**Hand-over note after the visit**

The customer supplies storage equipment to integrators, who build it into their own warehouse systems. They want a four-way pallet shuttle: a low, battery-driven rail cart. It runs under a stored pallet, lifts it and carries it out of the lane, then travels with it at right angles along the main aisle. They expect to take 200 a year.

**What it must fit**
- Lane rails have side walls 1,000 mm apart.
- Aisle rails lie 1,064 mm apart between centres, level with the lane rails. The right one has a guide strip 8 mm wide and 8 mm high, 33.5 mm outside its centre line.
- Three-runner pallets, 1,200 by 1,000 mm, with the long side across the lane. In the lanes their undersides stand 250 mm above the rail. Crossings have no pallet supports.
- The aisle allows 1,400 mm of cart, measured along the lane.
- Charging points are 48 V.

**What it must do**
- Carry 1,500 kg, and weigh no more than 450 kg itself.
- Raise a pallet at least 10 mm clear of its supports.
- Travel at 1.2 m/s loaded.
- Lift a pallet within 3 s, and change direction within 3 s once the pallet is down.
- Work three hours between charges, driving a third of the time.
- Stop within 1 m from full speed, from a button at either end.
- Give 10,000 loaded running hours on its wheel bearings, in a dry, dusty warehouse.

A cart that dies deep in a lane must be recoverable from the lane's end. The integrators' own fitters will service it, so they want standard spares and quick access to the electrics.

It is a middle-priced product: cost matters, but a blocked lane costs the user more. Our maker is a plate-working and machining shop. Press tools will not pay at this volume, and its mills cannot take a plate 800 mm long.

**Design reasoning**

**What 250 mm of headroom leaves**

The lifting surface has to pass under a pallet at 250 mm and then rise past it. I set it at 227.5 mm, which leaves 22.5 mm for sag and uneven rails, and give it a 40 mm stroke.

Cart and load together are about 1,900 kg, or 18.6 kN. That gives three load cases:
- lifting the pallet, 14.7 kN
- raising the loaded cart onto its other wheels, nearly 18.6 kN
- driving, where 2% rolling resistance is 373 N

**One crank motion for two jobs**

The pallet lift and the wheel change never happen together, so of two lift drives one would always stand idle. Screw jacks are the other option. Sliding screws at about 30% efficiency need 14.7 kN × 0.04 m / 2 s / 0.3 = 980 W. Ball screws need less, but then a brake holds the load all the time.

I choose four cranks of 40 mm radius that move two wheel carriers, one at each end:
- Cranks level: the lane wheels carry the cart, and the aisle wheels hang 12 mm clear.
- Cranks down: the aisle wheels touch after 12 mm and raise the cart another 28 mm.
- Cranks up: the carriers push up the beams under the lifting plates and raise the plates 40 mm.

Both loaded end positions are dead centres, so the brake holds almost nothing there.

**Lift torque**

The worst moment is touch-down on the aisle rails, with the cranks 17.5° below level: 18.6 kN × 0.04 m × cos 17.5° = 710 N m. A 2.4 N m servo, a 100:1 reducer and a 17:64 gear pair give 2.4 × 100 × 3.765 × 0.88 = 795 N m. That is enough, with little to spare.

A synchronising shaft runs through the reducer and drives a gearbox at each end. In each box the two crank gears mesh, so both ends of a carrier rise together. The gears are case-hardened 16MnCr5. Case and lid are milled from aluminium, since 400 boxes a year do not pay for a casting die.

**Carriers that must not tip**

The aisle wheels stand 52 mm outboard of the crank followers. With 9.3 kN on a carrier, that tips each of its two carriages with 9.3 kN × 52 mm / 2 = 242 N m. An extra-long size 25 carriage is rated at 848 N m.

Each carrier is a C45 plate 824 mm long, too long for the mill. It is laser-cut, hardened and ground to 19.5 mm, and its follower tracks are ground too. The rails sit on a smaller guide plate that can be milled.

**Travel from one motor**

Separate aisle motors would have to ride on the carriers. Only 126 mm lies between the cross wall and the end of the hood, and a suitable servo is 200 mm long, so it would have to lie crosswise and need a right-angle drive as well. Its cables would also flex at every wheel change.

So one 1.2 kW servo stays on the frame, with a 15:1 reducer that has two outputs. One drives the two left lane wheels by 08B chains. The other drives one aisle wheel on each carrier through a telescopic cardan shaft and a short chain. Both wheel sets always turn together; the lifted set simply spins.

At the wheels this gives 3.8 × 15 × 0.88 = 50 N m, against 373 N × 0.0675 m = 25 N m for steady driving. The 150 N m peak covers starting and braking. At 3,000 rpm the speed is 1.4 m/s. The chains have no spring tensioners, because they reverse; the housings slide in slots instead.

**Wheels**

All eight wheels are 135 by 40 mm, with polyurethane cast on C45 cores. The driven lane wheels stand nearer the middle than the idlers and carry more, 4.9 kN each.

Live axles of 42CrMo4 run in pairs of 30206 taper roller bearings. Idlers have two 6206 ball bearings, the outer one under the tread. Two aisle wheels carry a grooved steel ring that straddles the guide strip. Four side rollers span 995 mm between the lane walls.

**Plates under three runners**

Each runner puts 14.7 / 6 = 2.45 kN on a plate. The plate's core is an S355 bar of 114 by 12 mm on four supports. Taken as a simple beam over the 460 mm between its columns, it sees 282 N m, or 103 MPa against a yield of 355 MPa.

A sagging pallet bears on the plate's inner edge and bends the C45 columns. Their web is therefore 16 mm thick, with a 3 mm radius at its foot. I estimate 190 MPa there, against a yield of 305 MPa if normalised. Fatigue at that radius is still to be worked out and tested.

**Frame and hood**

The frame is laser-cut S235 plate, mostly 8 and 10 mm, located by tabs and slots and then welded. The hood is 2 mm DC01, bent on a brake and welded into a ring. Neither needs a press tool. Rubber buffers lead everything else at the ends by 25 mm.

**Power, cables and stopping**

A 48 V, 36 Ah lithium iron phosphate pack sits in the middle bay. All motors and sensors are on the frame, so no cable crosses a moving joint. Leads from the controls to the left half pass under the cross shaft in a duct, and saddles hold most of the end panels' leads off the carriers. The service sockets' leads still need saddles of their own, which aren't in the model yet.

A stop button makes the drives brake first. After 1.5 s a safety relay removes their torque and sets the brakes.

**Assembly and service**

1. Weld and plate the frame.
2. Fit the gearboxes, guide plates and cranks, then the lane axles and column seats.
3. Lower in both drives and fit the lane chains.
4. Slide the carriers down their rails and screw the followers in through the tracks.
5. Add the beams, sensors, electrics, battery and end panels.
6. Lower the hood, then fit the lifting plates, lane wheels and deck covers.

The deck covers slide out under the lifting plates, so the battery and electrics are reached with nothing else removed. For the hood itself, the plates and lane wheels come off first, but no lead is undone.

**Check against the brief**

- Rails and length: met. 995 mm over the side rollers for 1,000 mm, 1,064 mm aisle track, 1,230 mm over the buffers for 1,400 mm.
- Guide strip: met. The groove is centred 33.5 mm outside the wheel's middle, is about 15 mm wide at the strip's top and leaves 6.5 mm above it.
- Payload: holds statically on these sums with the load centred; to be tested, also off centre. The weak spots are the column foot and the driven lane tyres, which carry 500 kg each against about 570 kg usual for their size.
- Own mass: about 400 kg by estimate, to be weighed.
- Pallets: met. The plates reach 467.5 mm either way from the middle, so they bear on the outer runners of a 1,000 mm pallet too.
- Lift clearance: met. 17.5 mm, or about 15 mm after tyre, beam and bar deflection, where 10 mm is asked.
- Speed: met, 1.4 m/s at rated motor speed against 1.2 m/s.
- Lift and direction change: 90° at 48°/s is 1.9 s each, plus ramps; to be timed. Going from a raised pallet to aisle travel takes both strokes.
- Running time: about 4 h. 80% of 1.73 kWh supplies some 200 W of average driving and up to 144 W of controls. Lifts and starts come on top: 3 h leaves them about 115 W, to be worked out from the duty cycle. To be tested.
- Stopping: 1.4 m/s × 1.2 s / 2 = 0.84 m, to be tested on dusty rails. The 1 m limit leaves 0.11 s for relay and drives to react. Whether that suffices, and whether a full battery takes the braking current, must be worked out before release.
- Bearing life: about 11,000 h at the outer idler bearing at 1.2 m/s, from 4.0 kN on a 19.5 kN rating. Met on paper with the load centred; always loaded at 1.4 m/s it would be about 9,700 h, so the PLC must hold loaded travel to 1.2 m/s. The rating is to be confirmed with the supplier.
- Dust: every wheel bearing is sealed; to be tested.
- Charging: the voltage is met, through 48 V contacts in the floor. Their position has still to be agreed with the builder of the charging points.
- Recovery: missed. A tow line or supply lead must first be attached to the cart itself, in the lane, so a cart that dies deep inside can't be recovered from the lane's end. The socket at either end then feeds a dead cart. With no supply, towing against the brake takes 5 × 15 / 0.88 / 0.0675 = 1.3 kN plus 0.4 kN rolling, and the eye bears 2.3 kN. Before release, the tow eye at each end must be replaced by a coupling that can be caught from the lane's end with nobody in the lane, and this has to be tried. Still to be worked out are a catch that closes by itself between the buffers, with a pallet overhead, what carries its other half in along the rails, and what then pulls a loaded cart out against its brake. The model still has the tow eyes, not this coupling. There is no eye for towing along the aisle.
- Spares and access: mostly met, with standard motor flanges, bearings and chains, and covers that slide out. The two-output travel reducer ties the fitters to its supplier, and the wheels, whose tyres wear, tie them to our maker. Question to the customer, to be answered before release: will the integrators accept this if they keep spares of both in stock?
- Price: not costed; to be done before release.

design.py (build123d, millimetres) builds the pieces and their assembly, and ends with product, the parts list, where each made piece names the folder of its shop programs. Its other words: bodies: what moves as one, the first standing still; joins: how the copies of a body hold; joints: a tree, each at 0 in the pose drawn; stops: copies that meet at the end of a range; loops: pins that close a linkage; couples: gears, screws, belts and cables; followers: pushed along until they touch; rolls: how it runs on the floor; springs: their two ends; cables: drawn only; order: each copy with the way it comes from, and how far; show: about six seconds of the product at work; along: threaded on before the wire is fixed; carries: the load of its use; yearly: how many are made in a year; spec: the ratings, loads, sizes and flows of such a product; drives: what moves each axis; tools: tool points with their payload; unit: two parts of one bought reducer or screw. Part 1 of 5:

FILE: design.py
"""Four-way pallet shuttle for 1,500 kg: X runs along the storage lane, Y along the main aisle."""

import math
from functools import cache
from typing import NamedTuple

from build123d import *


# ---------------------------------------------------------------- sizes

# Hood
LENGTH = 1100
WIDTH = 980
DECK_Z = 207
SKIN, BEND_R = 2, 2
SKIRT_Z, NOTCH_Z = 27, 93  # lower edge between the wheels, and at the corners
SHOULDER, CORNER_R, CAP_Z = 16, 20, 180  # 45 degree top edge, upright corners, seam under the corner caps
RIM = 140  # width of the hood's top, round the deck covers
ARCH_R, ARCH_Z = 78, 66
END_ARCH_R, END_GAP = 73, 68  # arch of an aisle wheel, and its notch in the shoulder
COVER_T, COVER_GAP = 3, 1
LEDGE_W, LEDGE_T, LEDGE_Y = 55, 4, 315  # strip under the rim that carries the covers
COVER_SCREW_Y, COVER_KEY = 324, 10  # clear of the lifting plates; one screw of each outer cover stands off the pattern, so that it fits one way only
FINGER_HOLE, MIDDLE_GRIP, RIGHT_GRIP, ISOLATOR_HOLE = 25, (105, 0), (-20, 0), 60  # a cover is lifted by its hole; the finger holes lie over the battery's case
HOOD_SCREW_X, HOOD_PLAY = (-375, 0, 375), 1.5  # its holes are wider by what a welded hood strays
END_WINDOW = (260, 178)  # open below, so that the hood lifts off over the end panels with no lead undone

# End panels, on the frame behind the hood's ends: y, z
BUTTON_HOLE = 22.3  # IEC 60947-5-1, 22 mm operators
END_PANEL, END_ARMS, END_PANEL_T, END_PLAY = (280, 188), (510, 28), 3, 3  # width and top; the arms carry the cables past the carriers
BUTTON_Z, BUTTON_Y, INNER_BUTTON_Y = 150, 105, 55
STOP_AT, RESET_AT, SWIVEL_AT, EYE_AT = (0, BUTTON_Z), (INNER_BUTTON_Y, BUTTON_Z), (-INNER_BUTTON_Y, BUTTON_Z), (0, 110)
SOCKET_AT = (-BUTTON_Y, EYE_AT[1])  # the service socket is reached from either end of a lane, with a pallet on top
SWIVEL_D, SWIVEL_SEAT, LASER_TILT = 30, 15, 15  # the laser meets a stored pallet 350 to 900 ahead
BUFFER, BUFFER_Y, BUFFER_Z, BUFFER_STUD = (50, 70), 55, 62, 28  # they lead all else by 25, and give 22 at a loaded creep of 0.3 m/s

# Openings in the front skirt: x, z
SCANNER_AT, SCANNER_WINDOW = [(-245, 126.5), (236.5, 126.5)], (28, 75)
OBSTACLE_AT, OBSTACLE_WINDOW = [(-183.5, 138.5), (282.5, 138.5)], (32, 46)
MARKER_AT, MARKER_WINDOW = [(-130, 66), (195, 117)], (22, 41)
PROBE_AT, PROBE_WINDOW = (-185.5, 74), 14

# Wheels
WHEEL_D, WHEEL_W, CORE_D, DISH_D, DISH_DEEP = 135, 40, 107, 96, 11
TYRE_EDGE = 1  # the tread is cast on the plain rim, 14 thick, and bears over 37 of its width
LANE_Z = WHEEL_D / 2
DRIVE_X, IDLER_X = -348, 383.5
AISLE_Y, AISLE_Z = 350, LANE_Z + 12  # the aisle wheels hang 12 clear with the cranks level
ROLLER_X, ROLLER_Z, ROLLER_OUT, ROLLER_D, ROLLER_W = 482.5, 52.5, 40, 55, 20
FORK_W, FORK_H, FORK_BASE, FORK_GAP, FORK_EAR, FORK_SCREWS = 25, 75, 6, 27, 6, 54

FRAME_Z, FRAME_TOP = 15, DECK_Z - SKIN
SIDE_Y, SIDE_X, PLATE_T = 420, 470, 10
SIDE_OUT = SIDE_Y + PLATE_T
POST_T = 15
WALL_X = 412
WALL_OUT = WALL_X + PLATE_T
WALL_STEP = (374, 127)  # y from which the wall is only this high, under the plate beams
FLOOR_T = 5
FLOOR_Z = FRAME_Z + FLOOR_T
PARTITION_T, FRONT_Y, REAR_Y = 8, -330, 180
WALL_TAB, PARTITION_TABS, TAB_H, TAB_PLAY = 110, (75, 150), 28, 0.2
PAD, PAD_SCREWS, PAD_DOWELS, SHIM = (140, 130, 10), (84, 90), 84, (120, 130, 1)  # two dowels place each reducer, shims of 0 to 2 set its height
PAD_Z = FLOOR_Z + PAD[2] + SHIM[2]
RIB_H, RIB_T, RIB_TAPER = 35, 8, 70  # a rib on each side of the lift reducer's pad takes its reversing 180 N m to the rear partition
STAY_W, STAY_T, STAY_R, STAY_TOP = 170, 10, 12, 90  # takes a knock on the buffers under the wheel carrier into the frame
STAY_TRAY = (100, 270)  # its wide part shields the cranks from below
LUG, LUG_Y = 30, 310  # four cubes tapped for eye bolts M12, by which the shuttle is hoisted
CHAIN_WINDOW, CHAIN_WINDOW_AT = (180, 90), (-210, 115)  # the front lane chain is oiled through it
GROMMET_HOLE, GROMMET_BORE = 32, 26
LOW_WAY, RIGHT_WAY, HIGH_WAY, END_WAY = (-75, 42), (130, 42), (-90, 176), (-265, 182)  # cable ways: along the plate, z

# Axle unit, measured outward from the plate that carries it
AXLE_BEARING, IDLER_BEARING, CRANK_BEARING, PINION_BEARING = (30, 62, 17.25), (30, 62, 16), (35, 72, 17), (25, 52, 15)  # 30206, 6206, NJ207, 6205
CONE_W, CUP_W, CUP_RACE, CUP_ANGLE = 16, 14, 49.4, 14  # the 30206 stand back to back, so that their load centres lie 43 apart
SEAL_T, SUPPORT_RING = 0.3, (30.1, 42, 2.5)  # a sheet-steel seal turns with each cone; DIN 988
TAIL, NOSE, SPIGOT_D = -34, 18, 72
FLANGE_SCREWS, SLOT_WASHER = (64, 64), (8.4, 16, 1.6)  # a hardened washer carries each screw head over a slot
WHEEL_IN = 20
WHEEL_OUT = WHEEL_IN + WHEEL_W
WEB = WHEEL_OUT - DISH_DEEP
IDLER_WEB, IDLER_GAP, IDLER_HUB = 50, 3, 76  # an idler's outer bearing lies under the tread, its inner one reaches into a hub on the core's back
IDLER_BACK = IDLER_WEB - IDLER_GAP - 2 * IDLER_BEARING[2]
HUB_D, LINE_D, COLLAR_D = 25, 24.96, 36  # the line shafts are ground to f7
FIT, TIGHT, SEATED = 0.02, 0.01, 0.02  # the play of a sliding hub or outer ring (H7); interference of a bearing on its shaft (k6) and in its bore (N7)
LANE_COLLAR, AISLE_COLLAR = 30, 6
WASHER_D, WASHER_T, END_THREAD = 36, 8, 25  # hardened: it bridges the hub's bore under the 27 kN of its bolt
RING_PCD, RING_WEB = 74, 70
KEY_6, KEY_8, KEY_10, KEY_CRANK = (6, 6, 40, 3.5), (8, 7, 25, 4), (10, 8, 25, 5), (10, 8, 28, 5)  # DIN 6885 A: width, height, length, depth in the shaft
KEY_SYNC, KEY_LONG = (8, 7, 40, 4), (8, 7, 100, 4)

# Travel drive
PITCH, TEETH, SPROCKET_L, TOOTH_W, CHAIN_ROLLER = 12.7, 16, 28, 7.2, 8.51  # ISO 606 08B-1
SPROCKET_R = PITCH / 2 / math.sin(math.pi / TEETH)
LANE_SPAN, AISLE_SPAN = 28, 9  # between the sprockets, in pitches
CHAIN_SLOPE = math.degrees(math.acos(-DRIVE_X / (LANE_SPAN * PITCH)))
CROSS_Z = LANE_Z + LANE_SPAN * PITCH * math.sin(math.radians(CHAIN_SLOPE))
CARDAN_Y = AISLE_Y - AISLE_SPAN * PITCH
TAKE_UP, TAKE_UP_Y = 4, CARDAN_Y - 1.5  # the countershaft's housing slides so far about this middle, and tightens the aisle chain
LANE_TAKE_UP, TAKE_UP_X = 8, DRIVE_X - 2  # the same for a lane axle and its chain: 2 back to fit it, 6 on for the frame's error and wear
CROSS_END = SIDE_OUT + TAIL - LANE_COLLAR
CHAIN_Y = CROSS_END - TOOTH_W / 2
CROSS_JOINT = 135  # y of the coupling on the cross shaft
JOINT_X, YOKE_L, YOKE_D, YOKE_BORE = (125, 343), 65, 42, 20  # cardan joints to DIN 808, with long clamp hubs
YOKE_SHORT, CARDAN_HALF = 20, 138  # from a joint to its shaft's end; a cardan closes by 50, and comes off its shafts in place
YOKE_MIDDLE = (YOKE_L + YOKE_SHORT) / 2
TRAVEL_BOX, TRAVEL_Y, TRAVEL_MOTOR_Y, TRAVEL_FLANGE = (110, 135, 153), 267.5, 300, 162  # 50 is free behind the motor, whose shaft draws out in 35
TRAVEL_RATIO, TRAVEL_MOTOR_L = 15, 200
MOTOR_SIDE, MOTOR_PILOT, MOTOR_PCD, MOTOR_SHAFT = 80, 70, 90, 19  # 80 mm servo flange
UNIT_BOLTS, UNIT_BOLT_HOLE, UNIT_FLANGE, UNIT_WAY = 99, 16, 14, 40  # flange bearing unit UCFL205
GUARD_X, GUARD_W, GUARD_H, GUARD_FOOT, GUARD_SCREW = 44, 22, 166, 22, 13  # its leg stands here, its other end hangs on the cross wall; the screws lie so far from the bends

# Lift
THROW = 40
MODULE, GEAR_TEETH, PINION_TEETH, GEAR_W, BACKLASH = 2.5, 64, 17, 25, 0.15
CRANK_Y, CRANK_Z = MODULE * GEAR_TEETH / 2, 111.5
SYNC_Y = -CRANK_Y - MODULE * (GEAR_TEETH + PINION_TEETH) / 2
SYNC_JOINT = 245  # x of the couplings on the synchronising shaft
OLDHAM_D, OLDHAM_HUB, OLDHAM_DISC, OLDHAM_TONGUE = 70, 45, 26, (16, 10)  # each takes up 1 mm between the reducer and a pinion
CASE_ENDS, CASE_H, CASE_T, CASE_FLOOR, LID_T = (-221, 171), 179, 49, 20, 22
GEAR_ROOM, PINION_ROOM, LEAD_IN, GEAR_GRIP, KEYWAY_R = 169, 54, 0.5, 0.04, 0.5
CRANK_JOURNAL = CRANK_BEARING[0] + 0.025  # m6 in the roller bearings
END_FLOAT, V_RING = 0.3, (38, 9)  # of each shaft between case and lid; the hole that a crank shaft's seal covers, and its fitted width
TIMING_HOLE = (60, 6)  # radius and diameter: it lies on the keyway's line, and the teeth are indexed from it
GEAR_SEAT, GEAR_HUB, CRANK_SEAT, CRANK_T, CRANK_HUB, CRANK_EYE = 38, 50, 32, 32, 54, 34
CRANK_LUG, CRANK_BOLT_X, CRANK_SLIT = 36, -25, 2  # the hub is slit, and one M12 draws it onto its shaft
CARRIER_X, CARRIER_T = 472.5, 19.5  # ground on both faces from 20
CARRIER_OUT = CARRIER_X + CARRIER_T
CRANK_IN = CARRIER_X - 2.5 - CRANK_T - WALL_X
CARRIER_Y, CARRIER_LOW, CARRIER_WAIST, PICKUP_Z, CARRIER_TOP = 412, 30, 70, 130, 155
FOLLOWER_D, TRACK_PLAY, STUD_L, STUD_PLAIN = 35, 0.3, 32.5, 15.5  # cam follower CF16
GUIDE_PLATE, GUIDE_WINDOW, GUIDE_RELIEF = (356, 156, 12.5), 60, (284, 0.5)  # its back is relieved under the rails, so that the wall can't bend it
DIAMOND_D, DIAMOND_LAND, DOWEL_IN = 7.99, 1.5, 10  # g6: each gearbox's second pin is relieved, and lets its holes stray 0.06 along the line of both pins
CARRIAGE_WASHER = (6.4, 17, 3)  # DIN 7349: it keeps the screws off the floors of the carriage's holes, which are 8 deep
RAIL_Y, RAIL_Z, RAIL_L, RAIL_W, RAIL_PITCH, RAIL_H, CARRIAGE_SCREWS = 164, 108, 189, 23, 60, 40, (35, 50)  # size 25 profile rail
RAIL_TOP, RAIL_SINK, CARRIAGE_L, CARRIAGE_BLOCK = 20, 9, 109, 88  # extra long, type SHS25LR: the aisle wheels stand outboard of the cranks, and tip each carriage along its rail
RAIL_SEAT = CARRIER_X - RAIL_H - WALL_OUT
LIFT_BOX, LIFT_X, LIFT_FLANGE, LIFT_RATIO, LIFT_MOTOR_L = (120, 130, 147), -100, 151, 100, 170

# Lifting plates
PLATE_L, PLATE_W, PLATE_Y = 935, 120, 395
BAR_Z, BAR_T, CAP_T, CAP_H = 214, 12, 1.5, 9
BAR_W = PLATE_W - 4 * CAP_T
PIN_X, PIN_Z = (-405, 0, 405), 222
COLUMN_X, COLUMN_D, COLUMN_LOW = 230, 25, 23
COLUMN_WEB, COLUMN_FOOT_R = 16, 3  # a sagging pallet bears on the plate's inner edge and bends the web, whose flats run out in a radius
BAR_POST_X = 400  # a post on the beams carries each end of the bar, under a pallet's outer runner
CAP_HOLE = 24  # the plate's screws come out through the cap
BEAM_LOW, BEAM_TOP, BEAM_TAPER, BEAM_SCREW_Z = 105, 162, (265, 400), (120, 147)
SEAT, SEAT_SCREWS, SEAT_SCREW_Z, BUSH = (64, 46, 50), 44, 80, (25, 28, 40)
BUSH_GRIP = 0.05  # a wrapped bush is sold this much over its H7 seat
LIMIT_X, LIMIT_Y, LIMIT_L = 455, 440, 100  # a key reaches their heads through the hood's corner notches
SPRING_OD, SPRING_WIRE, SPRING_COILS, SPRING_FREE = 12, 1.1, 30, 108  # soft, for millions of lifts; unloaded, it still fits on its bolt with its washer
SPRING_WASHER = (8.4, 16, 1.6)
SPRING_TOP = FRAME_TOP - SPRING_WASHER[2]
SPRING_L = SPRING_TOP - (BAR_Z - LIMIT_L)

# Electrics
BATTERY, BATTERY_AT = (260, 312, 165), (180, 16)
TRAY_LIP, STRAP_W, STRAP_FOOT, STRAP_Y = 20, 30, 28, 65
FOAM, FOAM_GAP = (200, STRAP_W, 6), 4  # under each strap, squeezed by a third
PANEL_T, MOUNT_H = 4, 15
PANEL_Z = FLOOR_Z + MOUNT_H
PANEL_TOP = PANEL_Z + PANEL_T
DRIVE_PANEL, DRIVE_PANEL_AT, CONTROL_PANEL, CONTROL_PANEL_AT = (150, 320), (-260, 16), (330, 92), (233, -272)
PANEL_ROWS = {"lift drive": (-120, 130), "travel drive": (-62, 130), "precharger": (-24, 100), "contactor": (16, 68), "fuse": (57, 76), "control fuse": (82, 50),
              "service fuse": (82, 50), "isolator": (120, 76)}  # y on the panel, screw spacing
PANEL_SHIFT = {"control fuse": -33, "service fuse": 33}  # they share a row
DIN_L, DIN_SCREWS = 290, 240  # EN 60715 rail 35 x 7.5
DIN_ROW = {"breaker": (-122, 36), "converter": (-83, 40), "relay": (-50, 24), "plc": (13, 100), "module": (86, 44), "radio": (125, 32)}  # x on the rail, width
BOARD, BOARD_AT, BOARD_SCREWS, STANDOFF_H = (180, 84, 1.6), (-285, -270), (170, 74), 10
BOARD_TOP = FLOOR_Z + STANDOFF_H + BOARD[2]
SENSOR_PLUGS = [(-70 + 13 * k, y) for y in (28, 10) for k in range(8)]
SUPPLY_PLUG, PLC_PLUG, BRAKE_PLUGS, SAFE_PLUG = (72, -22), (-22, -22), [(52, 28), (72, 28)], (50, -22)
BRACKET_H, BRACKET_T, BRACKET_FOOT, BRACKET_HOLE, BRACKET_SCREWS = 40, 3, 23, 16.5, 24
SENSOR_OUT, SENSOR_HOLE, SENSOR_SCREWS = 56, 40, 25.4  # from the side plate to the lenses, and to the sensors' screws
OBSTACLE, MARKER, SCANNER, SCANNER_SCREWS = (22, 42, 32), (12, 33, 22), (27, 74), 54
OBSTACLE_LAMPS, MARKER_LAMPS = ((7.5, 19), (14.5, 19), (14.5, -19)), ((9.5, 14), (9.5, -14))
STATE_Y, STATE_L, PROBE_L = -290, 60, 70
FLAG_Z, FLAG_OUT, FLAG_GAP = 100, 12, 1.5  # a pin in the left carrier, which each switch sees for 4 mm either way
STATE_Z = (FLAG_Z - THROW, FLAG_Z, FLAG_Z + THROW)
CHARGE_AT, CHARGE_WINDOW, CHARGE_SCREWS, CHARGE_SUNK = (-245, 303), (80, 44), 104, 0.5  # the contacts lie sunk in the floor, out of a fork's way
READER_AT, READER, READER_WINDOW, READER_SCREWS = (30, -190), (56, 56, 50), 40, 68  # it reads the code plate under each crossing and place
DUCT_AT, DUCT, DUCT_SCREWS = (-45, -270), (140, 40, 40), 100  # all leads along the front strip pass under the cross shaft in it
SADDLE, SADDLE_X, SADDLE_Y, SADDLE_Z = (22, 32), 518, (-135, -235), 174  # its opening; behind the end panels and on the lift reducer

# ---------------------------------------------------------------- features

ON, UNDER = (Align.CENTER, Align.CENTER, Align.MIN), (Align.CENTER, Align.CENTER, Align.MAX)
EAST, WEST, BACK, FRONT, UP, DOWN = (1, 0, 0), (-1, 0, 0), (0, 1, 0), (0, -1, 0), (0, 0, 1), (0, 0, -1)
SIDES = (1, -1)
COARSE = {3: 0.5, 4: 0.7, 5: 0.8, 6: 1, 8: 1.25, 10: 1.5, 12: 1.75}
CLEAR = {3: 3.4, 4: 4.5, 5: 5.5, 6: 6.6, 8: 9, 10: 11, 12: 13.5}
TAP_DRILL = {3: 2.5, 4: 3.3, 5: 4.2, 6: 5, 8: 6.8, 10: 8.5, 12: 10.2}
SINK = {4: 9, 10: 22.4}  # ISO 10642
DOWEL_TIGHT, DOWEL_FREE = 7.98, 8.02


class Bore(NamedTuple):
    """A drilled hole. With a pitch it is tapped; a blind one is drilled on by `extra` and ends in the drill's point."""
    at: tuple
    along: tuple
    d: float
    depth: float
    pitch: float = 0
    extra: float = 0
    sink: float = 0
    reamed: bool = False

    @property
    def drill(self):
        if self.pitch:
            return TAP_DRILL[self.d] if COARSE.get(self.d) == self.pitch else self.d - self.pitch
        return round(self.d - (0.2 if self.d < 13 else 0.5), 1) if self.reamed else self.d


def grid(dx, dy, x=0, y=0):
    """The corners of a rectangle about (x, y); its two ends if one side is 0."""
    return [(x + i, y + j) for i in sorted({-dx / 2, dx / 2}) for j in sorted({-dy / 2, dy / 2})]


def circle_of(pcd, count, start=0):
    return [(p.position.X, p.position.Y) for p in PolarLocations(pcd / 2, count, start).local_locations]


def tapped(m, spots, top, depth=None, pitch=None):
    """Through holes down from the face z = top."""
    return [Bore((*p, top), DOWN, m, depth or top, pitch or COARSE[m]) for p in spots]


def blind(m, at, along, depth):
    return Bore(at, along, m, depth, COARSE[m], 3 * COARSE[m])


def drill(bores):
    for b in bores:
        r = b.d / 2
        mouth = [(b.sink / 2, 0), (r, b.sink / 2 - r)] if b.sink else [(r, 0)]
        end = b.depth + b.extra
        if b.extra:
            floor = ([(r, b.depth), (b.drill / 2, b.depth)] if b.drill < b.d else []) + [(b.drill / 2, end), (0, end + 0.3 * b.drill)]
        else:
            floor = [(r, end), (0, end)]
        revolve(Plane(b.at, z_dir=b.along) * outline([(0, 0), *mouth, *floor]), Axis(b.at, b.along), mode=Mode.SUBTRACT)


def outline(points, plane=Plane.XZ):
    with BuildSketch(plane) as face:
        with BuildLine():
            Polyline(*points, close=True)
        make_face()
    return face.sketch


def stepped(steps, inside=False, edge=0.5):
    """(r, z) along a shaft or a bore of (diameter, from, to) steps, with every outer corner chamfered."""
    way, points = -1 if inside else 1, []
    for k, (d, z0, z1) in enumerate(steps):
        r = d / 2
        c0 = edge if k == 0 else min(edge, max(way * (d - steps[k - 1][0]) / 2, 0))
        c1 = edge if k == len(steps) - 1 else min(edge, max(way * (d - steps[k + 1][0]) / 2, 0))
        points += [(r - way * c0, z0), (r, z0 + c0)] if c0 else [(r, z0)]
        points += [(r, z1 - c1), (r - way * c1, z1)] if c1 else [(r, z1)]
    return [p for p, q in zip(points, points[1:] + [None]) if q is None or math.dist(p, q) > 1e-6]


def turn(outside, inside=None):
    revolve(outline(outside + (inside[::-1] if inside else [(0, outside[-1][1]), (0, outside[0][1])])), Axis.Z)


def keyseat(key, d, z):
    """A closed seat for the key on the +x side of a shaft."""
    with BuildSketch(Plane.YZ.offset(d / 2 - key[3])) as seat:
        with Locations((0, z)):
            SlotOverall(key[2], key[0], rotation=90)
    extrude(seat.sketch, key[1], mode=Mode.SUBTRACT)


def keyway_top(key, d):
    return round(d / 2 + key[1] - key[3] + 0.3, 1)


def keyway(key, d, radius=0):
    """An open way for the key on the +x side of a bore."""
    with BuildSketch(mode=Mode.PRIVATE) as way:
        Rectangle(keyway_top(key, d), key[0], align=(Align.MIN, Align.CENTER))
        if radius:
            fillet(way.vertices(), radius)
    extrude(way.sketch, 200, both=True, mode=Mode.SUBTRACT)


def rod(d, z0, z1, mode=Mode.ADD):
    with Locations((0, 0, z0)):
        Cylinder(d / 2, z1 - z0, align=ON, mode=mode)


def block(x, y, z, mode=Mode.ADD):
    """A box between the limits x, y and z."""
    with Locations((sum(x) / 2, sum(y) / 2, sum(z) / 2)):
        Box(abs(x[1] - x[0]), abs(y[1] - y[0]), abs(z[1] - z[0]), mode=mode)


def mirrored(points):
    """A symmetric outline from its right half."""
    return points + [(-x, y) for x, y in points[::-1]]


def facing(origin, out, x=None):
    """A place whose z points along `out`; its x points down, or east if `out` is vertical, unless it is given."""
    return Location(Plane(origin, x_dir=x or (EAST if out[2] else DOWN), z_dir=out))


# ---------------------------------------------------------------- frame

class Flange(NamedTuple):
    """The flange of an axle housing, turned to d and milled to size. Its first size stands upright; a housing that slides has slots along the second."""
    d: float
    size: tuple
    t: float
    nose: float
    screws: tuple
    slide: float = 0


WHEEL_FLANGE, COUNTER_FLANGE = Flange(108, (84, 84), 10, SPIGOT_D, FLANGE_SCREWS), Flange(108, (84, 84), 8, 70, FLANGE_SCREWS, TAKE_UP)
LANE_FLANGE = Flange(128, (84, 108), 8, SPIGOT_D, (64, 80), LANE_TAKE_UP)
UNIT_HOLE = SPIGOT_D + 0.3
PROBE_PITCH = 1
BRACKETS = [(x - math.copysign(off, x), z, math.copysign(1, x)) for spots, off in ((OBSTACLE_AT, 7.5), (MARKER_AT, 5.5)) for x, z in spots]  # leg's x, z, side of its sensor
SEAT_SPOTS = [p for s in SIDES for p in grid(SEAT_SCREWS, 0, s * COLUMN_X, SEAT_SCREW_Z)]
SIDE_BORES = [
    *tapped(8, grid(*LANE_FLANGE.screws[::-1], TAKE_UP_X, LANE_Z), PLATE_T),
    *tapped(5, [p for x, z in SCANNER_AT for p in grid(0, SCANNER_SCREWS, x, z)], PLATE_T),
    *tapped(4, [p for x, z, s in BRACKETS for p in grid(0, BRACKET_SCREWS, x - s * BRACKET_HOLE, z)], PLATE_T),
    *tapped(12, [PROBE_AT], PLATE_T, pitch=PROBE_PITCH),
    *[blind(5, (x, FRAME_TOP, PLATE_T / 2), FRONT, 13) for x in HOOD_SCREW_X],
    Bore((IDLER_X, LANE_Z, PLATE_T), DOWN, 22, PLATE_T, reamed=True),
]


@cache
def make_side_plate():
    with BuildPart() as plate:
        with BuildSketch():
            with Locations((0, (FRAME_Z + FRAME_TOP) / 2)):
                Rectangle(2 * SIDE_X, FRAME_TOP - FRAME_Z)
            with Locations((TAKE_UP_X, LANE_Z)):  # the wheel's load bears on the slot's upper flank
                SlotCenterToCenter(LANE_TAKE_UP, UNIT_HOLE, mode=Mode.SUBTRACT)
            with Locations(LOW_WAY, RIGHT_WAY):
                Circle(GROMMET_HOLE / 2, mode=Mode.SUBTRACT)
            with Locations(*SEAT_SPOTS):
                Circle(CLEAR[10] / 2, mode=Mode.SUBTRACT)
            with Locations(*grid(WALL_X + WALL_OUT, 0, 0, WALL_TAB)):
                Rectangle(PLATE_T + TAB_PLAY, TAB_H + TAB_PLAY, mode=Mode.SUBTRACT)
        extrude(amount=PLATE_T)
        drill(SIDE_BORES)
    return plate.part


CASE_SCREWS, CASE_DOWELS = grid(260, 110), grid(260, 0)  # the dowels lie beside and above the buffer stay, where a spindle reaches the welded wall
GUARD_TOP = FLOOR_Z + GUARD_H - SKIN / 2
GUARD_WALL_SPOTS = grid(2 * CHAIN_Y, 0, 0, GUARD_TOP - GUARD_SCREW)
WALL_BORES = [
    *tapped(12, [(STATE_Y, z) for z in STATE_Z], PLATE_T, pitch=PROBE_PITCH),
    *tapped(4, GUARD_WALL_SPOTS, PLATE_T),
    *[Bore((y, CRANK_Z + z, PLATE_T), DOWN, DOWEL_FREE, PLATE_T, reamed=True) for y, z in CASE_DOWELS],
]


@cache
def make_cross_wall():
    step_y, step_z = WALL_STEP
    with BuildPart() as wall:
        with BuildSketch():
            add(outline(mirrored([(SIDE_Y, FRAME_Z), (SIDE_Y, step_z), (step_y, step_z), (step_y, FRAME_TOP)]), Plane.XY))
            with Locations((0, WALL_TAB)):
                Rectangle(2 * SIDE_OUT, TAB_H)
            with Locations(*grid(2 * CRANK_Y, 0, 0, CRANK_Z)):
                Circle(V_RING[0] / 2, mode=Mode.SUBTRACT)
            with Locations((TAKE_UP_Y, AISLE_Z)):  # the countershaft rises and falls here
                SlotCenterToCenter(2 * THROW, 29, rotation=90, mode=Mode.SUBTRACT)
            with Locations(*[(y, CRANK_Z + z) for y, z in CASE_SCREWS]):
                Circle(CLEAR[10] / 2, mode=Mode.SUBTRACT)
            with Locations(END_WAY):
                Circle(GROMMET_HOLE / 2, mode=Mode.SUBTRACT)
            with Locations(*[(y + PARTITION_T / 2, z) for y in (FRONT_Y, REAR_Y) for z in PARTITION_TABS]):
                Rectangle(PARTITION_T + TAB_PLAY, TAB_H + TAB_PLAY, mode=Mode.SUBTRACT)
        extrude(amount=PLATE_T)
        drill(WALL_BORES)
    return wall.part


def partition(top, ways, bolts=(), bores=(), window=False):
    with BuildPart() as plate:
        with BuildSketch():
            with Locations((0, (FLOOR_Z + top) / 2)):
                Rectangle(2 * WALL_X, top - FLOOR_Z)
            with Locations(*[(0, z) for z in PARTITION_TABS]):
                Rectangle(2 * WALL_OUT - 2, TAB_H)
            with Locations((0, FRAME_TOP)):  # the cross shaft drops in from above
                SlotCenterToCenter(2 * (FRAME_TOP - CROSS_Z), UNIT_WAY, rotation=90, mode=Mode.SUBTRACT)
            with Locations(*ways):
                Circle(GROMMET_HOLE / 2, mode=Mode.SUBTRACT)
            for at in bolts:
                with Locations(at):
                    Circle(UNIT_BOLT_HOLE / 2, mode=Mode.SUBTRACT)
            if window:
                with Locations(CHAIN_WINDOW_AT):
                    RectangleRounded(*CHAIN_WINDOW, 20, mode=Mode.SUBTRACT)
        extrude(amount=PARTITION_T)
        drill(bores)
    return plate.part


COVER_L = (LENGTH - 2 * RIM) / 3
PALLET_Z = FRAME_TOP - 4 - SENSOR_OUT
REAR_BORES = tapped(3, [p for s in SIDES for p in grid(SENSOR_SCREWS, 0, s * COVER_L, PALLET_Z + SENSOR_HOLE)], PARTITION_T)


@cache
def make_front_partition():
    """It ends 2 under the hood's ledge."""
    return partition(FRAME_TOP - LEDGE_T - 2, [LOW_WAY], bolts=grid(UNIT_BOLTS, 0, 0, CROSS_Z), window=True)


@cache
def make_rear_partition():
    return partition(FRAME_TOP, [LOW_WAY, HIGH_WAY], bores=REAR_BORES)


def board_posts(x=0, y=0):
    return grid(*BOARD_SCREWS, x, y) + grid(0, BOARD_SCREWS[1], x, y)


def corners(size, x=0, y=0):
    """Where a panel stands on its mounts."""
    return grid(size[0] - 16, size[1] - 16, x, y)


PADS = [(0, TRAVEL_Y), (LIFT_X, SYNC_Y)]
STRAP_SCREWS = BATTERY[0] + 2 * SKIN + STRAP_FOOT + 2
TRAY_SPOTS = grid(STRAP_SCREWS, 2 * STRAP_Y, *BATTERY_AT)
MOUNT_SPOTS = corners(DRIVE_PANEL, *DRIVE_PANEL_AT) + corners(CONTROL_PANEL, *CONTROL_PANEL_AT)
GUARD_SPOTS = grid(0, 2 * CHAIN_Y, GUARD_X + GUARD_SCREW)
READER_SPOTS, DUCT_SPOTS = grid(0, READER_SCREWS, *READER_AT), grid(DUCT_SCREWS, 0, *DUCT_AT)
FLOOR_BORES = [
    *tapped(5, TRAY_SPOTS + grid(CHARGE_SCREWS, 0, *CHARGE_AT), FLOOR_T),
    *tapped(4, MOUNT_SPOTS + GUARD_SPOTS + READER_SPOTS + DUCT_SPOTS, FLOOR_T),
    *tapped(3, board_posts(*BOARD_AT), FLOOR_T),
]


@cache
def make_floor():
    with BuildPart() as floor:
        with BuildSketch():
            Rectangle(2 * WALL_X, 2 * SIDE_Y)
            with Locations(*grid(2 * WALL_X, 0, 0, TAKE_UP_Y)):  # room for the cardan joints at their lowest
                RectangleRounded(220, 56, 10, mode=Mode.SUBTRACT)
            with Locations(*[p for pad in PADS for p in grid(*PAD_SCREWS, *pad)]):
                Circle(10.5, mode=Mode.SUBTRACT)
            with Locations(CHARGE_AT):
                Rectangle(CHARGE_WINDOW[0] + 1, CHARGE_WINDOW[1] + 1, mode=Mode.SUBTRACT)
            with Locations(READER_AT):
                RectangleRounded(READER_WINDOW, READER_WINDOW, 5, mode=Mode.SUBTRACT)
        extrude(amount=FLOOR_T)
        drill(FLOOR_BORES)
    return floor.part


PAD_BORES = [Bore((*p, PAD[2]), DOWN, DOWEL_TIGHT, PAD[2], reamed=True) for p in grid(PAD_DOWELS, 0)]


def pad_plate(size, holes=(), bores=()):
    with BuildPart() as pad:
        with BuildSketch():
            RectangleRounded(*size[:2], 8)
            with Locations(*grid(*PAD_SCREWS), *holes):
                Circle(6, mode=Mode.SUBTRACT)
        extrude(amount=size[2])
        drill(bores)
    return pad.part


@cache
def make_drive_pad():
    return pad_plate(PAD, bores=PAD_BORES)


@cache
def make_drive_shim():
    return pad_plate(SHIM, holes=grid(PAD_DOWELS, 0))


@cache
def make_floor_rib():
    """It is welded along the pad and the floor, and runs out gently at its free end."""
    start = SYNC_Y - PAD[1] / 2
    with BuildPart() as rib:
        extrude(outline([(start, 0), (REAR_Y, 0), (REAR_Y, RIB_H), (start + RIB_TAPER, RIB_H), (start, PAD[2])], Plane.XY), RIB_T, dir=UP)
    return rib.part


LUG_X = WALL_OUT + LUG / 2
LUG_BORES = tapped(12, [(0, 0)], LUG)


@cache
def make_hoist_lug():
    with BuildPart() as lug:
        Box(LUG, LUG, LUG, align=ON)
        drill(LUG_BORES)
    return lug.part


END_X = LENGTH / 2 - SKIN - END_PLAY
STAY_X = END_X - END_PANEL_T
STAY_SPOTS = [(k * BUFFER_Y, BUFFER_Z) for k in (-1, 0, 1)]  # the tow eye stands between the buffers
STAY_BORES = [Bore((STAY_X, *p), WEST, 10, STAY_T, COARSE[10]) for p in STAY_SPOTS]


@cache
def make_buffer_stay():
    with BuildPart() as stay:
        with BuildSketch(Plane.XZ):
            with BuildLine():
                FilletPolyline((WALL_OUT, FRAME_Z), (STAY_X, FRAME_Z), (STAY_X, STAY_TOP), radius=STAY_R + STAY_T)
                FilletPolyline((WALL_OUT, FRAME_Z + STAY_T), (STAY_X - STAY_T, FRAME_Z + STAY_T), (STAY_X - STAY_T, STAY_TOP), radius=STAY_R)
                Line((WALL_OUT, FRAME_Z), (WALL_OUT, FRAME_Z + STAY_T))
                Line((STAY_X, STAY_TOP), (STAY_X - STAY_T, STAY_TOP))
            make_face()
        extrude(amount=STAY_W / 2, both=True)
        with Locations((WALL_OUT + STAY_TRAY[0] / 2, 0, FRAME_Z)):
            Box(*STAY_TRAY, STAY_T, align=ON)
        drill(STAY_BORES)
    return stay.part


END_HOLES = [*[(at, BUTTON_HOLE) for at in (STOP_AT, RESET_AT, SOCKET_AT, *grid(2 * BUTTON_Y, 0, 0, BUTTON_Z))], (EYE_AT, 18.5), (SWIVEL_AT, SWIVEL_D + 0.5), *[(at, CLEAR[10]) for at in STAY_SPOTS]]


@cache
def make_end_panel():
    """The buffers and the tow eye clamp it to the stay."""
    (width, top), (reach, arm) = END_PANEL, END_ARMS
    with BuildPart() as plate:
        with BuildSketch() as face:
            add(outline(mirrored([(width / 2, SKIRT_Z), (width / 2, top - arm), (reach / 2, top - arm), (reach / 2, top)]), Plane.XY))
            fillet(face.vertices(), 5)
            for at, d in END_HOLES:
                with Locations(at):
                    Circle(d / 2, mode=Mode.SUBTRACT)
        extrude(amount=END_PANEL_T, dir=UP)
    return plate.part


POST_BORES = tapped(8, grid(0, FORK_SCREWS, 0, ROLLER_Z), POST_T)


@cache
def make_corner_post():
    with BuildPart() as post:
        block((-FORK_W / 2, FORK_W / 2), (FRAME_Z, FRAME_TOP), (0, POST_T))
        drill(POST_BORES)
    return post.part


FORK_EARS = (FORK_GAP / 2, FORK_GAP / 2 + FORK_EAR)
FORK_REACH = ROLLER_OUT + FORK_W / 2
FORK_BORES = [
    *[Bore((0, y, FORK_BASE), DOWN, CLEAR[8], FORK_BASE) for y in (-FORK_SCREWS / 2, FORK_SCREWS / 2)],
    Bore((0, FORK_EARS[1], ROLLER_OUT), FRONT, 10.2, FORK_EAR),
    Bore((0, -FORK_EARS[1], ROLLER_OUT), BACK, 10, FORK_EAR, COARSE[10]),
]


@cache
def make_roller_fork():
    half = [(FORK_H / 2, 0), (FORK_H / 2, FORK_BASE), (FORK_EARS[1], FORK_BASE), (FORK_EARS[1], FORK_REACH), (FORK_EARS[0], FORK_REACH), (FORK_EARS[0], FORK_BASE)]
    with BuildPart() as fork:
        extrude(outline(mirrored(half), Plane.YZ), FORK_W / 2, both=True)
        drill(FORK_BORES)
    return fork.part


# ---------------------------------------------------------------- hood and deck

CORNER_X, CORNER_Y = LENGTH / 2 - CORNER_R, WIDTH / 2 - CORNER_R
OPEN_X, OPEN_Y = LENGTH / 2 - RIM, WIDTH / 2 - RIM
CREASE_Z = DECK_Z - SHOULDER
FRONT_WINDOWS = [(p, size) for spots, size in ((SCANNER_AT, SCANNER_WINDOW), (OBSTACLE_AT, OBSTACLE_WINDOW), (MARKER_AT, MARKER_WINDOW)) for p in spots]
REAR_WINDOWS = [(p, OBSTACLE_WINDOW) for p in OBSTACLE_AT]
RIM_HOLES = [*[((s * x, PLATE_Y), COLUMN_D + 3) for s in SIDES for x in (COLUMN_X, BAR_POST_X)], *[((s * LIMIT_X, LIMIT_Y), CLEAR[8] + HOOD_PLAY) for s in SIDES],
             *[((x, SIDE_Y + PLATE_T / 2), CLEAR[5] + HOOD_PLAY) for x in HOOD_SCREW_X]]
LUG_HOLE = CLEAR[12] + HOOD_PLAY


def hood_section(plane, out):
    """Skirt, shoulder and rim, with the outer face at `out`."""
    back = SKIN * math.tan(math.radians(22.5))
    with BuildSketch(plane) as section:
        with BuildLine():
            FilletPolyline((out, SKIRT_Z), (out, CREASE_Z), (out - SHOULDER, DECK_Z), (out - RIM, DECK_Z), radius=BEND_R + SKIN)
            FilletPolyline((out - SKIN, SKIRT_Z), (out - SKIN, CREASE_Z - back), (out - SHOULDER - back, FRAME_TOP), (out - RIM, FRAME_TOP), radius=BEND_R)
            Line((out, SKIRT_Z), (out - SKIN, SKIRT_Z))
            Line((out - RIM, DECK_Z), (out - RIM, FRAME_TOP))
        make_face()
    return section.sketch


def side_openings(windows, probe):
    """What is cut out of a side skirt, in x and z."""
    with BuildSketch() as cut:
        for x in (DRIVE_X, IDLER_X):
            with Locations((x, ARCH_Z)):
                Circle(ARCH_R)
            with Locations((x + math.copysign(LENGTH / 4, x), NOTCH_Z / 2)):
                Rectangle(LENGTH / 2, NOTCH_Z)
        for at, size in windows:
            with Locations(at):
                Rectangle(*size)
        if probe:
            with Locations(PROBE_AT):
                Circle(PROBE_WINDOW / 2)
    return cut.sketch


def end_openings():
    """What is cut out of an end skirt, in y and z."""
    with BuildSketch() as cut:
        for s in SIDES:
            with Locations((s * AISLE_Y, AISLE_Z + THROW - 100)):
                SlotCenterToCenter(200, 2 * END_ARCH_R, rotation=90)
            with Locations((s * (AISLE_Y + WIDTH / 4), NOTCH_Z / 2)):
                Rectangle(WIDTH / 2, NOTCH_Z)
        with Locations((0, CREASE_Z + 50)):
            Rectangle(WIDTH, 110, mode=Mode.SUBTRACT)
        RectangleRounded(END_WINDOW[0], 2 * END_WINDOW[1], 8)
    return cut.sketch


def side_skirt(side, windows, probe):
    """side: -1 in front, 1 behind. Its ends are rolled round the upright corners, its rim is mitred."""
    with BuildPart() as skirt:
        extrude(hood_section(Plane((0, 0, 0), x_dir=(0, side, 0), z_dir=(side, 0, 0)), WIDTH / 2), CORNER_X, both=True)
        for s in SIDES:
            with BuildSketch(Plane.XY.offset(NOTCH_Z)):
                with Locations((s * CORNER_X, side * CORNER_Y)):
                    Circle(CORNER_R)
                    Circle(CORNER_R - SKIN, mode=Mode.SUBTRACT)
                with Locations((s * LENGTH / 2, side * WIDTH / 2)):
                    Rectangle(2 * CORNER_R, 2 * CORNER_R, mode=Mode.INTERSECT)
            extrude(amount=CAP_Z - NOTCH_Z)
            mitre = [(s * CORNER_X, side * CORNER_Y), (s * OPEN_X, side * OPEN_Y), (s * CORNER_X, side * OPEN_Y)]
            extrude(outline(mitre, Plane.XY.offset(DECK_Z)), 5, both=True, mode=Mode.SUBTRACT)
        extrude(Plane.XZ.offset(-side * WIDTH / 2) * side_openings(windows, probe), 5, both=True, mode=Mode.SUBTRACT)
        for (x, y), d in RIM_HOLES:
            with Locations((x, side * y, DECK_Z)):
                Cylinder(d / 2, 10, mode=Mode.SUBTRACT)
    return skirt.part


@cache
def make_front_skirt():
    return side_skirt(-1, FRONT_WINDOWS, True)


@cache
def make_rear_skirt():
    return side_skirt(1, REAR_WINDOWS, False)


@cache
def make_end_skirt():
    x, z = LENGTH / 2 - SHOULDER / 2, DECK_Z - SHOULDER / 2  # the notches end in the middle of the shoulder
    with BuildPart() as skirt:
        extrude(hood_section(Plane.XZ, LENGTH / 2), CORNER_Y, both=True)
        extrude(Plane.YZ.offset(LENGTH / 2) * end_openings(), 5, both=True, mode=Mode.SUBTRACT)
        for s in SIDES:
            notch = [(x + 5, z + 5), (x - 5, z - 5), (x - 5, CAP_Z), (x + 15, CAP_Z), (x + 15, z + 5)]
            extrude(outline(notch, Plane.XZ.offset(s * AISLE_Y)), END_GAP / 2, both=True, mode=Mode.SUBTRACT)
            mitre = [(CORNER_X, s * CORNER_Y), (OPEN_X, s * OPEN_Y), (OPEN_X, s * CORNER_Y)]
            extrude(outline(mitre, Plane.XY.offset(DECK_Z)), 5, both=True, mode=Mode.SUBTRACT)
            with Locations((LUG_X, s * LUG_Y, DECK_Z)):
                Cylinder(LUG_HOLE / 2, 10, mode=Mode.SUBTRACT)
    return skirt.part


@cache
def make_corner_cap():
    high = DECK_Z - CAP_Z
    with BuildPart() as cap:
        with BuildSketch(Plane.XZ):
            with BuildLine():
                FilletPolyline((CORNER_R, 0), (CORNER_R, high - SHOULDER), (CORNER_R - SHOULDER, high), (0, high), radius=BEND_R + SKIN)
                Polyline((0, high), (0, 0), (CORNER_R, 0))
            make_face()
        revolve(axis=Axis.Z, revolution_arc=90)
    return cap.part


LEDGE_X = [k * COVER_L + s * (COVER_L - 50) / 2 - COVER_KEY * (k == s == 1) for k in (-1, 0, 1) for s in SIDES]
LEDGE_SPOTS = [(s * x, s * COVER_SCREW_Y) for s in SIDES for x in LEDGE_X]
LEDGE_BORES = tapped(4, [(x, COVER_SCREW_Y - LEDGE_Y) for x in LEDGE_X], LEDGE_T)
COVER_BORES = {k: [Bore((x - k * COVER_L, y, COVER_T), DOWN, CLEAR[4], COVER_T, sink=SINK[4]) for x, y in LEDGE_SPOTS if round(x / COVER_L) == k] for k in (-1, 0, 1)}


@cache
def make_deck_ledge():
    with BuildPart() as ledge:
        block((5 - OPEN_X, OPEN_X - 5), (0, LEDGE_W), (0, LEDGE_T))
        drill(LEDGE_BORES)
    return ledge.part


def deck_cover(k, grip_at, grip):
    """k: -1 left, 0 middle, 1 right."""
    with BuildPart() as cover:
        with BuildSketch():
            RectangleRounded(COVER_L - COVER_GAP, 2 * OPEN_Y - COVER_GAP, 2)
            if k:  # a pallet sensor looks up here
                with Locations((0, REAR_Y + PARTITION_T + MARKER[0] / 2 + 1)):
                    RectangleRounded(MARKER[1] + 3, MARKER[0] + 2, 2, mode=Mode.SUBTRACT)
            with Locations(grip_at):
                Circle(grip / 2, mode=Mode.SUBTRACT)
        extrude(amount=COVER_T)
        drill(COVER_BORES[k])
    return cover.part


@cache
def make_left_cover():
    """Fingers reach the isolator through its hole."""
    return deck_cover(-1, (DRIVE_PANEL_AT[0] + COVER_L, DRIVE_PANEL_AT[1] + PANEL_ROWS["isolator"][0]), ISOLATOR_HOLE)


@cache
def make_right_cover():
    return deck_cover(1, RIGHT_GRIP, FINGER_HOLE)


@cache
def make_middle_cover():
    return deck_cover(0, MIDDLE_GRIP, FINGER_HOLE)


# ---------------------------------------------------------------- wheels and axles

def ring_of(bearing):
    """Outside of the inner ring."""
    return round(bearing[0] + 0.32 * (bearing[1] - bearing[0]), 1)


CONE_BACKS = (TAIL + SEAL_T, WHEEL_IN - SUPPORT_RING[2] - SEAL_T)
TAIL_IN, NOSE_IN = CONE_BACKS[0] + AXLE_BEARING[2], CONE_BACKS[1] - AXLE_BEARING[2]

HOUSING_IN = stepped([(AXLE_BEARING[1] - SEATED, TAIL, TAIL_IN), (56, TAIL_IN, NOSE_IN), (AXLE_BEARING[1] - SEATED, NOSE_IN, NOSE)], inside=True)


def housing_profile(flange):
    return stepped([(SPIGOT_D, TAIL, 0), (flange.d, 0, flange.t), (flange.nose, flange.t, NOSE)])


def housing_holes(flange):
    with BuildSketch() as holes:
        with Locations(*grid(*flange.screws)):
            if flange.slide:
                SlotCenterToCenter(flange.slide, CLEAR[8], rotation=90)
            else:
                Circle(CLEAR[8] / 2)
    return holes.sketch


def axle_housing(flange):
    with BuildPart() as housing:
        turn(housing_profile(flange), HOUSING_IN)
        Box(*flange.size, 100, mode=Mode.INTERSECT)
        extrude(housing_holes(flange), flange.t, mode=Mode.SUBTRACT)
    return housing.part


@cache
def make_axle_housing():
    return axle_housing(WHEEL_FLANGE)


@cache
def make_lane_housing():
    return axle_housing(LANE_FLANGE)


@cache
def make_counter_housing():
    return axle_housing(COUNTER_FLANGE)


class Shaft(NamedTuple):
    steps: list  # (diameter, from, to)
    seats: list  # (key, diameter, z of its middle)
    bores: list = []


def shaft(plan):
    with BuildPart() as bar:
        turn(stepped(plan.steps))
        for seat in plan.seats:
            keyseat(*seat)
        drill(plan.bores)
    return bar.part


def behind(collar):
    """The sprocket seat and the collar at an axle's inner end, and the sprocket's keyseat."""
    face = TAIL - collar
    return [(HUB_D - FIT, face - SPROCKET_L, face), (COLLAR_D, face, TAIL)], (KEY_8, HUB_D, face - SPROCKET_L / 2)


JOURNAL, WHEEL_SEAT = (AXLE_BEARING[0] + TIGHT, TAIL, WHEEL_IN - 0.5), (HUB_D - FIT, WHEEL_IN - 0.5, WEB - 1)
WHEEL_KEY, WHEEL_BOLT = (KEY_8, HUB_D, (WHEEL_IN + WHEEL_SEAT[2]) / 2), blind(10, (0, 0, WHEEL_SEAT[2]), DOWN, END_THREAD)
(LANE_STEPS, LANE_KEY), (AISLE_STEPS, AISLE_KEY) = behind(LANE_COLLAR), behind(AISLE_COLLAR)
YOKE_END = JOINT_X[1] + YOKE_SHORT - CARRIER_OUT
YOKE_KEY = (KEY_6, YOKE_BORE, JOINT_X[1] + YOKE_MIDDLE - CARRIER_OUT)
LANE_AXLE = Shaft([*LANE_STEPS, JOURNAL, WHEEL_SEAT], [WHEEL_KEY, LANE_KEY], [WHEEL_BOLT])
AISLE_AXLE = Shaft([*AISLE_STEPS, JOURNAL, WHEEL_SEAT], [WHEEL_KEY, AISLE_KEY], [WHEEL_BOLT])
FREE_AXLE = Shaft([AISLE_STEPS[1], JOURNAL, WHEEL_SEAT], [WHEEL_KEY], [WHEEL_BOLT])
COUNTERSHAFT = Shaft([(YOKE_BORE - FIT, YOKE_END, AISLE_STEPS[0][1]), *AISLE_STEPS, JOURNAL], [AISLE_KEY, YOKE_KEY], [blind(10, (0, 0, JOURNAL[2]), DOWN, END_THREAD)])
STUB_THREAD, STUB_NUT, STUB_FLANGE, STUB_AF = (20, 1.5), IDLER_WEB + 3, (50, 0, 12), 46
STUB_AXLE = Shaft([(STUB_THREAD[0], -36, -PLATE_T - 1), (18, -PLATE_T - 1, -PLATE_T + 2), (22 - 2 * FIT, -PLATE_T + 2, 0), STUB_FLANGE, (COLLAR_D, STUB_FLANGE[2], IDLER_BACK),
                   (IDLER_BEARING[0] - FIT, IDLER_BACK, IDLER_WEB - 0.5), (18, IDLER_WEB - 0.5, IDLER_WEB + 2.5), (STUB_THREAD[0], IDLER_WEB + 2.5, WHEEL_OUT + 4)], [])


@cache
def make_lane_axle():
    return shaft(LANE_AXLE)


@cache
def make_aisle_axle():
    return shaft(AISLE_AXLE)


@cache
def make_free_axle():
    return shaft(FREE_AXLE)


@cache
def make_countershaft():
    return shaft(COUNTERSHAFT)


@cache
def make_stub_axle():
    """A spanner holds it by the flats while its nuts are tightened."""
    with BuildPart() as axle:
        turn(stepped(STUB_AXLE.steps))
        Box(STUB_FLANGE[0] + 2, STUB_AF, 200, mode=Mode.INTERSECT)
    return axle.part


def sleeve_of(outer, bore, length):
    return stepped([(outer, 0, length)], edge=0.3), stepped([(bore, 0, length)], inside=True, edge=0.3)


def sleeve(sizes):
    with BuildPart() as ring:
        turn(*sizes)
    return ring.part


# Bearings' widths and their press fits ask for an axle spacer of 18.85 to 19.85. It is turned overlong, and ground on both faces to what its own unit
# measures, for an end play of 0 to 0.05: the end bolt then clamps through the cones and the spacer, and not through the rollers.
SPACER_L, SPACER_STOCK = CONE_BACKS[1] - CONE_BACKS[0] - 2 * CONE_W, 0.48
SPACER_RING = (COLLAR_D, 30.2)
AXLE_SPACER = sleeve_of(*SPACER_RING, SPACER_L)
IDLER_SPACER = sleeve_of(*SPACER_RING, IDLER_GAP)
END_WASHER = sleeve_of(WASHER_D, 10.5, WASHER_T)


@cache
def make_axle_spacer():
    return sleeve(AXLE_SPACER)


@cache
def make_idler_spacer():
    return sleeve(IDLER_SPACER)


@cache
def make_end_washer():
    return sleeve(END_WASHER)


DISH = (DISH_D, WEB, WHEEL_OUT)
CORE_OUT = stepped([(CORE_D, WHEEL_IN, WHEEL_OUT)])
CORE_IN = stepped([(HUB_D, WHEEL_IN, WEB), DISH], inside=True)
IDLER_LAND = (IDLER_BACK + IDLER_BEARING[2], IDLER_WEB - IDLER_BEARING[2])
IDLER_OUT = stepped([(IDLER_HUB, IDLER_BACK, WHEEL_IN), (CORE_D, WHEEL_IN, WHEEL_OUT)])
IDLER_IN = stepped([(IDLER_BEARING[1] - SEATED, IDLER_BACK, IDLER_LAND[0]), (56, *IDLER_LAND), (IDLER_BEARING[1] - SEATED, IDLER_LAND[1], IDLER_WEB), (DISH_D, IDLER_WEB, WHEEL_OUT)], inside=True)
RING_SPOTS = circle_of(RING_PCD, 6, 30)
GUIDE_CORE_BORES = [blind(6, (*p, WEB), DOWN, 12) for p in RING_SPOTS]


def keyed_core(bores):
    with BuildPart() as core:
        turn(CORE_OUT, CORE_IN)
        keyway(KEY_8, HUB_D)
        drill(bores)
    return core.part


@cache
def make_drive_core():
    return keyed_core([])


@cache
def make_guide_core():
    return keyed_core(GUIDE_CORE_BORES)


@cache
def make_idler_core():
    return sleeve((IDLER_OUT, IDLER_IN))


TYRE_SIDES = (WHEEL_IN + 0.5, WHEEL_OUT - 0.5)
TYRE_OUT = stepped([(WHEEL_D, *TYRE_SIDES)], edge=TYRE_EDGE)


@cache
def make_tyre():
    return sleeve((TYRE_OUT, [(CORE_D / 2, z) for z in TYRE_SIDES]))


# The groove straddles the guide strip on the right aisle rail.
RING_R = 64  # 3.5 inside the tread, which a full load flattens by about 1.1
RING_GROOVE = [(RING_R, 64), (53, 69), (53, 78), (RING_R, 83)]
RING_OUT = [(47.4, WEB), (47.95, WEB + 0.55), (47.95, WHEEL_OUT + 1), (RING_R - 0.5, WHEEL_OUT + 1), (RING_R, WHEEL_OUT + 1.5), *RING_GROOVE, (RING_R, 91), (RING_R - 3, 94)]
RING_IN = stepped([(50, WEB, RING_WEB), (DISH_D, RING_WEB, RING_OUT[-1][1])], inside=True)
RING_BORES = [Bore((*p, RING_WEB), DOWN, CLEAR[6], RING_WEB - WEB) for p in RING_SPOTS]


@cache
def make_guide_ring():
    with BuildPart() as ring:
        turn(RING_OUT, RING_IN)
        drill(RING_BORES)
    return ring.part


CROSS_L = CROSS_END + CROSS_JOINT - 0.5
CROSS_SHAFT = Shaft([(LINE_D, 0, CROSS_L)], [(KEY_8, HUB_D, 18), (KEY_8, HUB_D, CROSS_L - SPROCKET_L / 2)])


@cache
def make_cross_shaft():
    return shaft(CROSS_SHAFT)


# ---------------------------------------------------------------- lift

def gear_outline(teeth, phase):
    """Involute teeth of 20 degrees, the first with its middle at `phase`."""
    pitch, angle = MODULE * teeth / 2, math.radians(20)
    base, root, tip = pitch * math.cos(angle), pitch - 1.25 * MODULE, pitch + MODULE
    involute = lambda a: math.tan(a) - a
    half = lambda r: (math.pi * MODULE / 2 - BACKLASH) / (2 * pitch) + involute(angle) - involute(math.acos(min(base / r, 1)))
    start = max(base, root + 0.45 * MODULE)
    foot = half(start) + 0.55 * (math.pi / teeth - half(start))
    at = lambda r, a: (r * math.cos(a), r * math.sin(a))
    with BuildLine(mode=Mode.PRIVATE) as tooth:
        for s in SIDES:
            ThreePointArc(at(root, s * foot), at(root + 0.3 * (start - root), s * (half(start) + 0.25 * (foot - half(start)))), at(start, s * half(start)))
            ThreePointArc(*[at(r, s * half(r)) for r in (start, (start + tip) / 2, tip)])
        ThreePointArc(at(tip, -half(tip)), at(tip, 0), at(tip, half(tip)))
        Line(at(root, foot), at(root, 2 * math.pi / teeth - foot))
    with BuildSketch() as gear:
        add(Face(Wire([edge.rotate(Axis.Z, phase + 360 * k / teeth) for k in range(teeth) for edge in tooth.edges()])))
    return gear.sketch


# Along the gearbox's shafts, z = 0 is the cross wall's inner face. The teeth stand a quarter pitch off the keys, so that like gears mesh with their cranks level.
GEAR_PHASE, PINION_PHASE = 90 / GEAR_TEETH, -90 / PINION_TEETH
GEAR_Z = (2 - CASE_T, 2 - CASE_T + GEAR_W)
PINION_Z = (GEAR_Z[0] - 0.5, GEAR_Z[1] + 0.5)
SYNC_GAP = OLDHAM_DISC / 2 + 0.2  # from a coupling's middle to its hubs and the shafts' ends
PINION_END = SYNC_JOINT + SYNC_GAP - WALL_X
GEAR_OUT = stepped([(MODULE * (GEAR_TEETH + 2), *GEAR_Z), (GEAR_HUB, GEAR_Z[1], -CASE_FLOOR)])
GEAR_IN = stepped([(GEAR_SEAT, GEAR_Z[0], -CASE_FLOOR)], inside=True)
GEAR_KEY, CRANK_KEY, PINION_KEY = (KEY_10, GEAR_SEAT, (GEAR_Z[0] - CASE_FLOOR) / 2), (KEY_CRANK, CRANK_SEAT, CRANK_IN + CRANK_T / 2), (KEY_SYNC, HUB_D, PINION_END + OLDHAM_HUB / 2)
GEAR_BORES = [Bore((TIMING_HOLE[0], 0, GEAR_Z[1]), DOWN, TIMING_HOLE[1], GEAR_W, reamed=True)]
CRANK_SHAFT = Shaft([(CRANK_JOURNAL, -CASE_T - CRANK_BEARING[2], -CASE_T), (44, -CASE_T, GEAR_Z[0]), (GEAR_SEAT + GEAR_GRIP, GEAR_Z[0], -CASE_FLOOR - 0.2),
                     (CRANK_JOURNAL, -CASE_FLOOR - 0.2, CRANK_IN), (CRANK_SEAT - FIT, CRANK_IN, CRANK_IN + CRANK_T)], [GEAR_KEY, CRANK_KEY])
PINION_SEAT = -CASE_T - PINION_BEARING[2] - 1
PINION = Shaft([(HUB_D - FIT, PINION_END, PINION_SEAT), (PINION_BEARING[0] + TIGHT, PINION_SEAT, -CASE_T), (31, -CASE_T, PINION_Z[0]), (MODULE * (PINION_TEETH + 2), *PINION_Z), (31, PINION_Z[1], -CASE_FLOOR),
                (PINION_BEARING[0] + TIGHT, -CASE_FLOOR, PINION_BEARING[2] - CASE_FLOOR)], [PINION_KEY])
SYNC_END = SYNC_JOINT - SYNC_GAP
SYNC_SHAFT = Shaft([(LINE_D, -SYNC_END, SYNC_END)], [(KEY_SYNC, HUB_D, OLDHAM_HUB / 2 - SYNC_END), (KEY_LONG, HUB_D, LIFT_X), (KEY_SYNC, HUB_D, SYNC_END - OLDHAM_HUB / 2)])


@cache
def make_crank_gear():
    with BuildPart() as gear:
        extrude(Plane.XY.offset(GEAR_Z[0]) * gear_outline(GEAR_TEETH, GEAR_PHASE), GEAR_W)
        turn([(GEAR_SEAT / 2 + 1, GEAR_Z[1]), *GEAR_OUT[-3:]])
        revolve(outline([(0, GEAR_Z[0]), *GEAR_IN, (0, -CASE_FLOOR)]), Axis.Z, mode=Mode.SUBTRACT)
        keyway(KEY_10, GEAR_SEAT, KEYWAY_R)
        drill(GEAR_BORES)
    return gear.part


@cache
def make_pinion():
    with BuildPart() as pinion:
        turn(stepped([step if step[1] != PINION_Z[0] else (31, *PINION_Z) for step in PINION.steps]))
        extrude(Plane.XY.offset(PINION_Z[0]) * gear_outline(PINION_TEETH, PINION_PHASE), PINION_Z[1] - PINION_Z[0])
        keyseat(*PINION_KEY)
    return pinion.part


@cache
def make_crank_shaft():
    return shaft(CRANK_SHAFT)


@cache
def make_sync_shaft():
    return shaft(SYNC_SHAFT)


# The follower's plain shank bears in a reamed seat, with its thread behind.
STUD_THREAD = CRANK_T - STUD_PLAIN
CRANK_BORES = [Bore((THROW, 0, CRANK_T), DOWN, 16, STUD_PLAIN, reamed=True), Bore((THROW, 0, STUD_THREAD), DOWN, 16, STUD_THREAD, 1.5),
               Bore((CRANK_BOLT_X, CRANK_HUB / 2, CRANK_T / 2), FRONT, CLEAR[12], CRANK_HUB)]
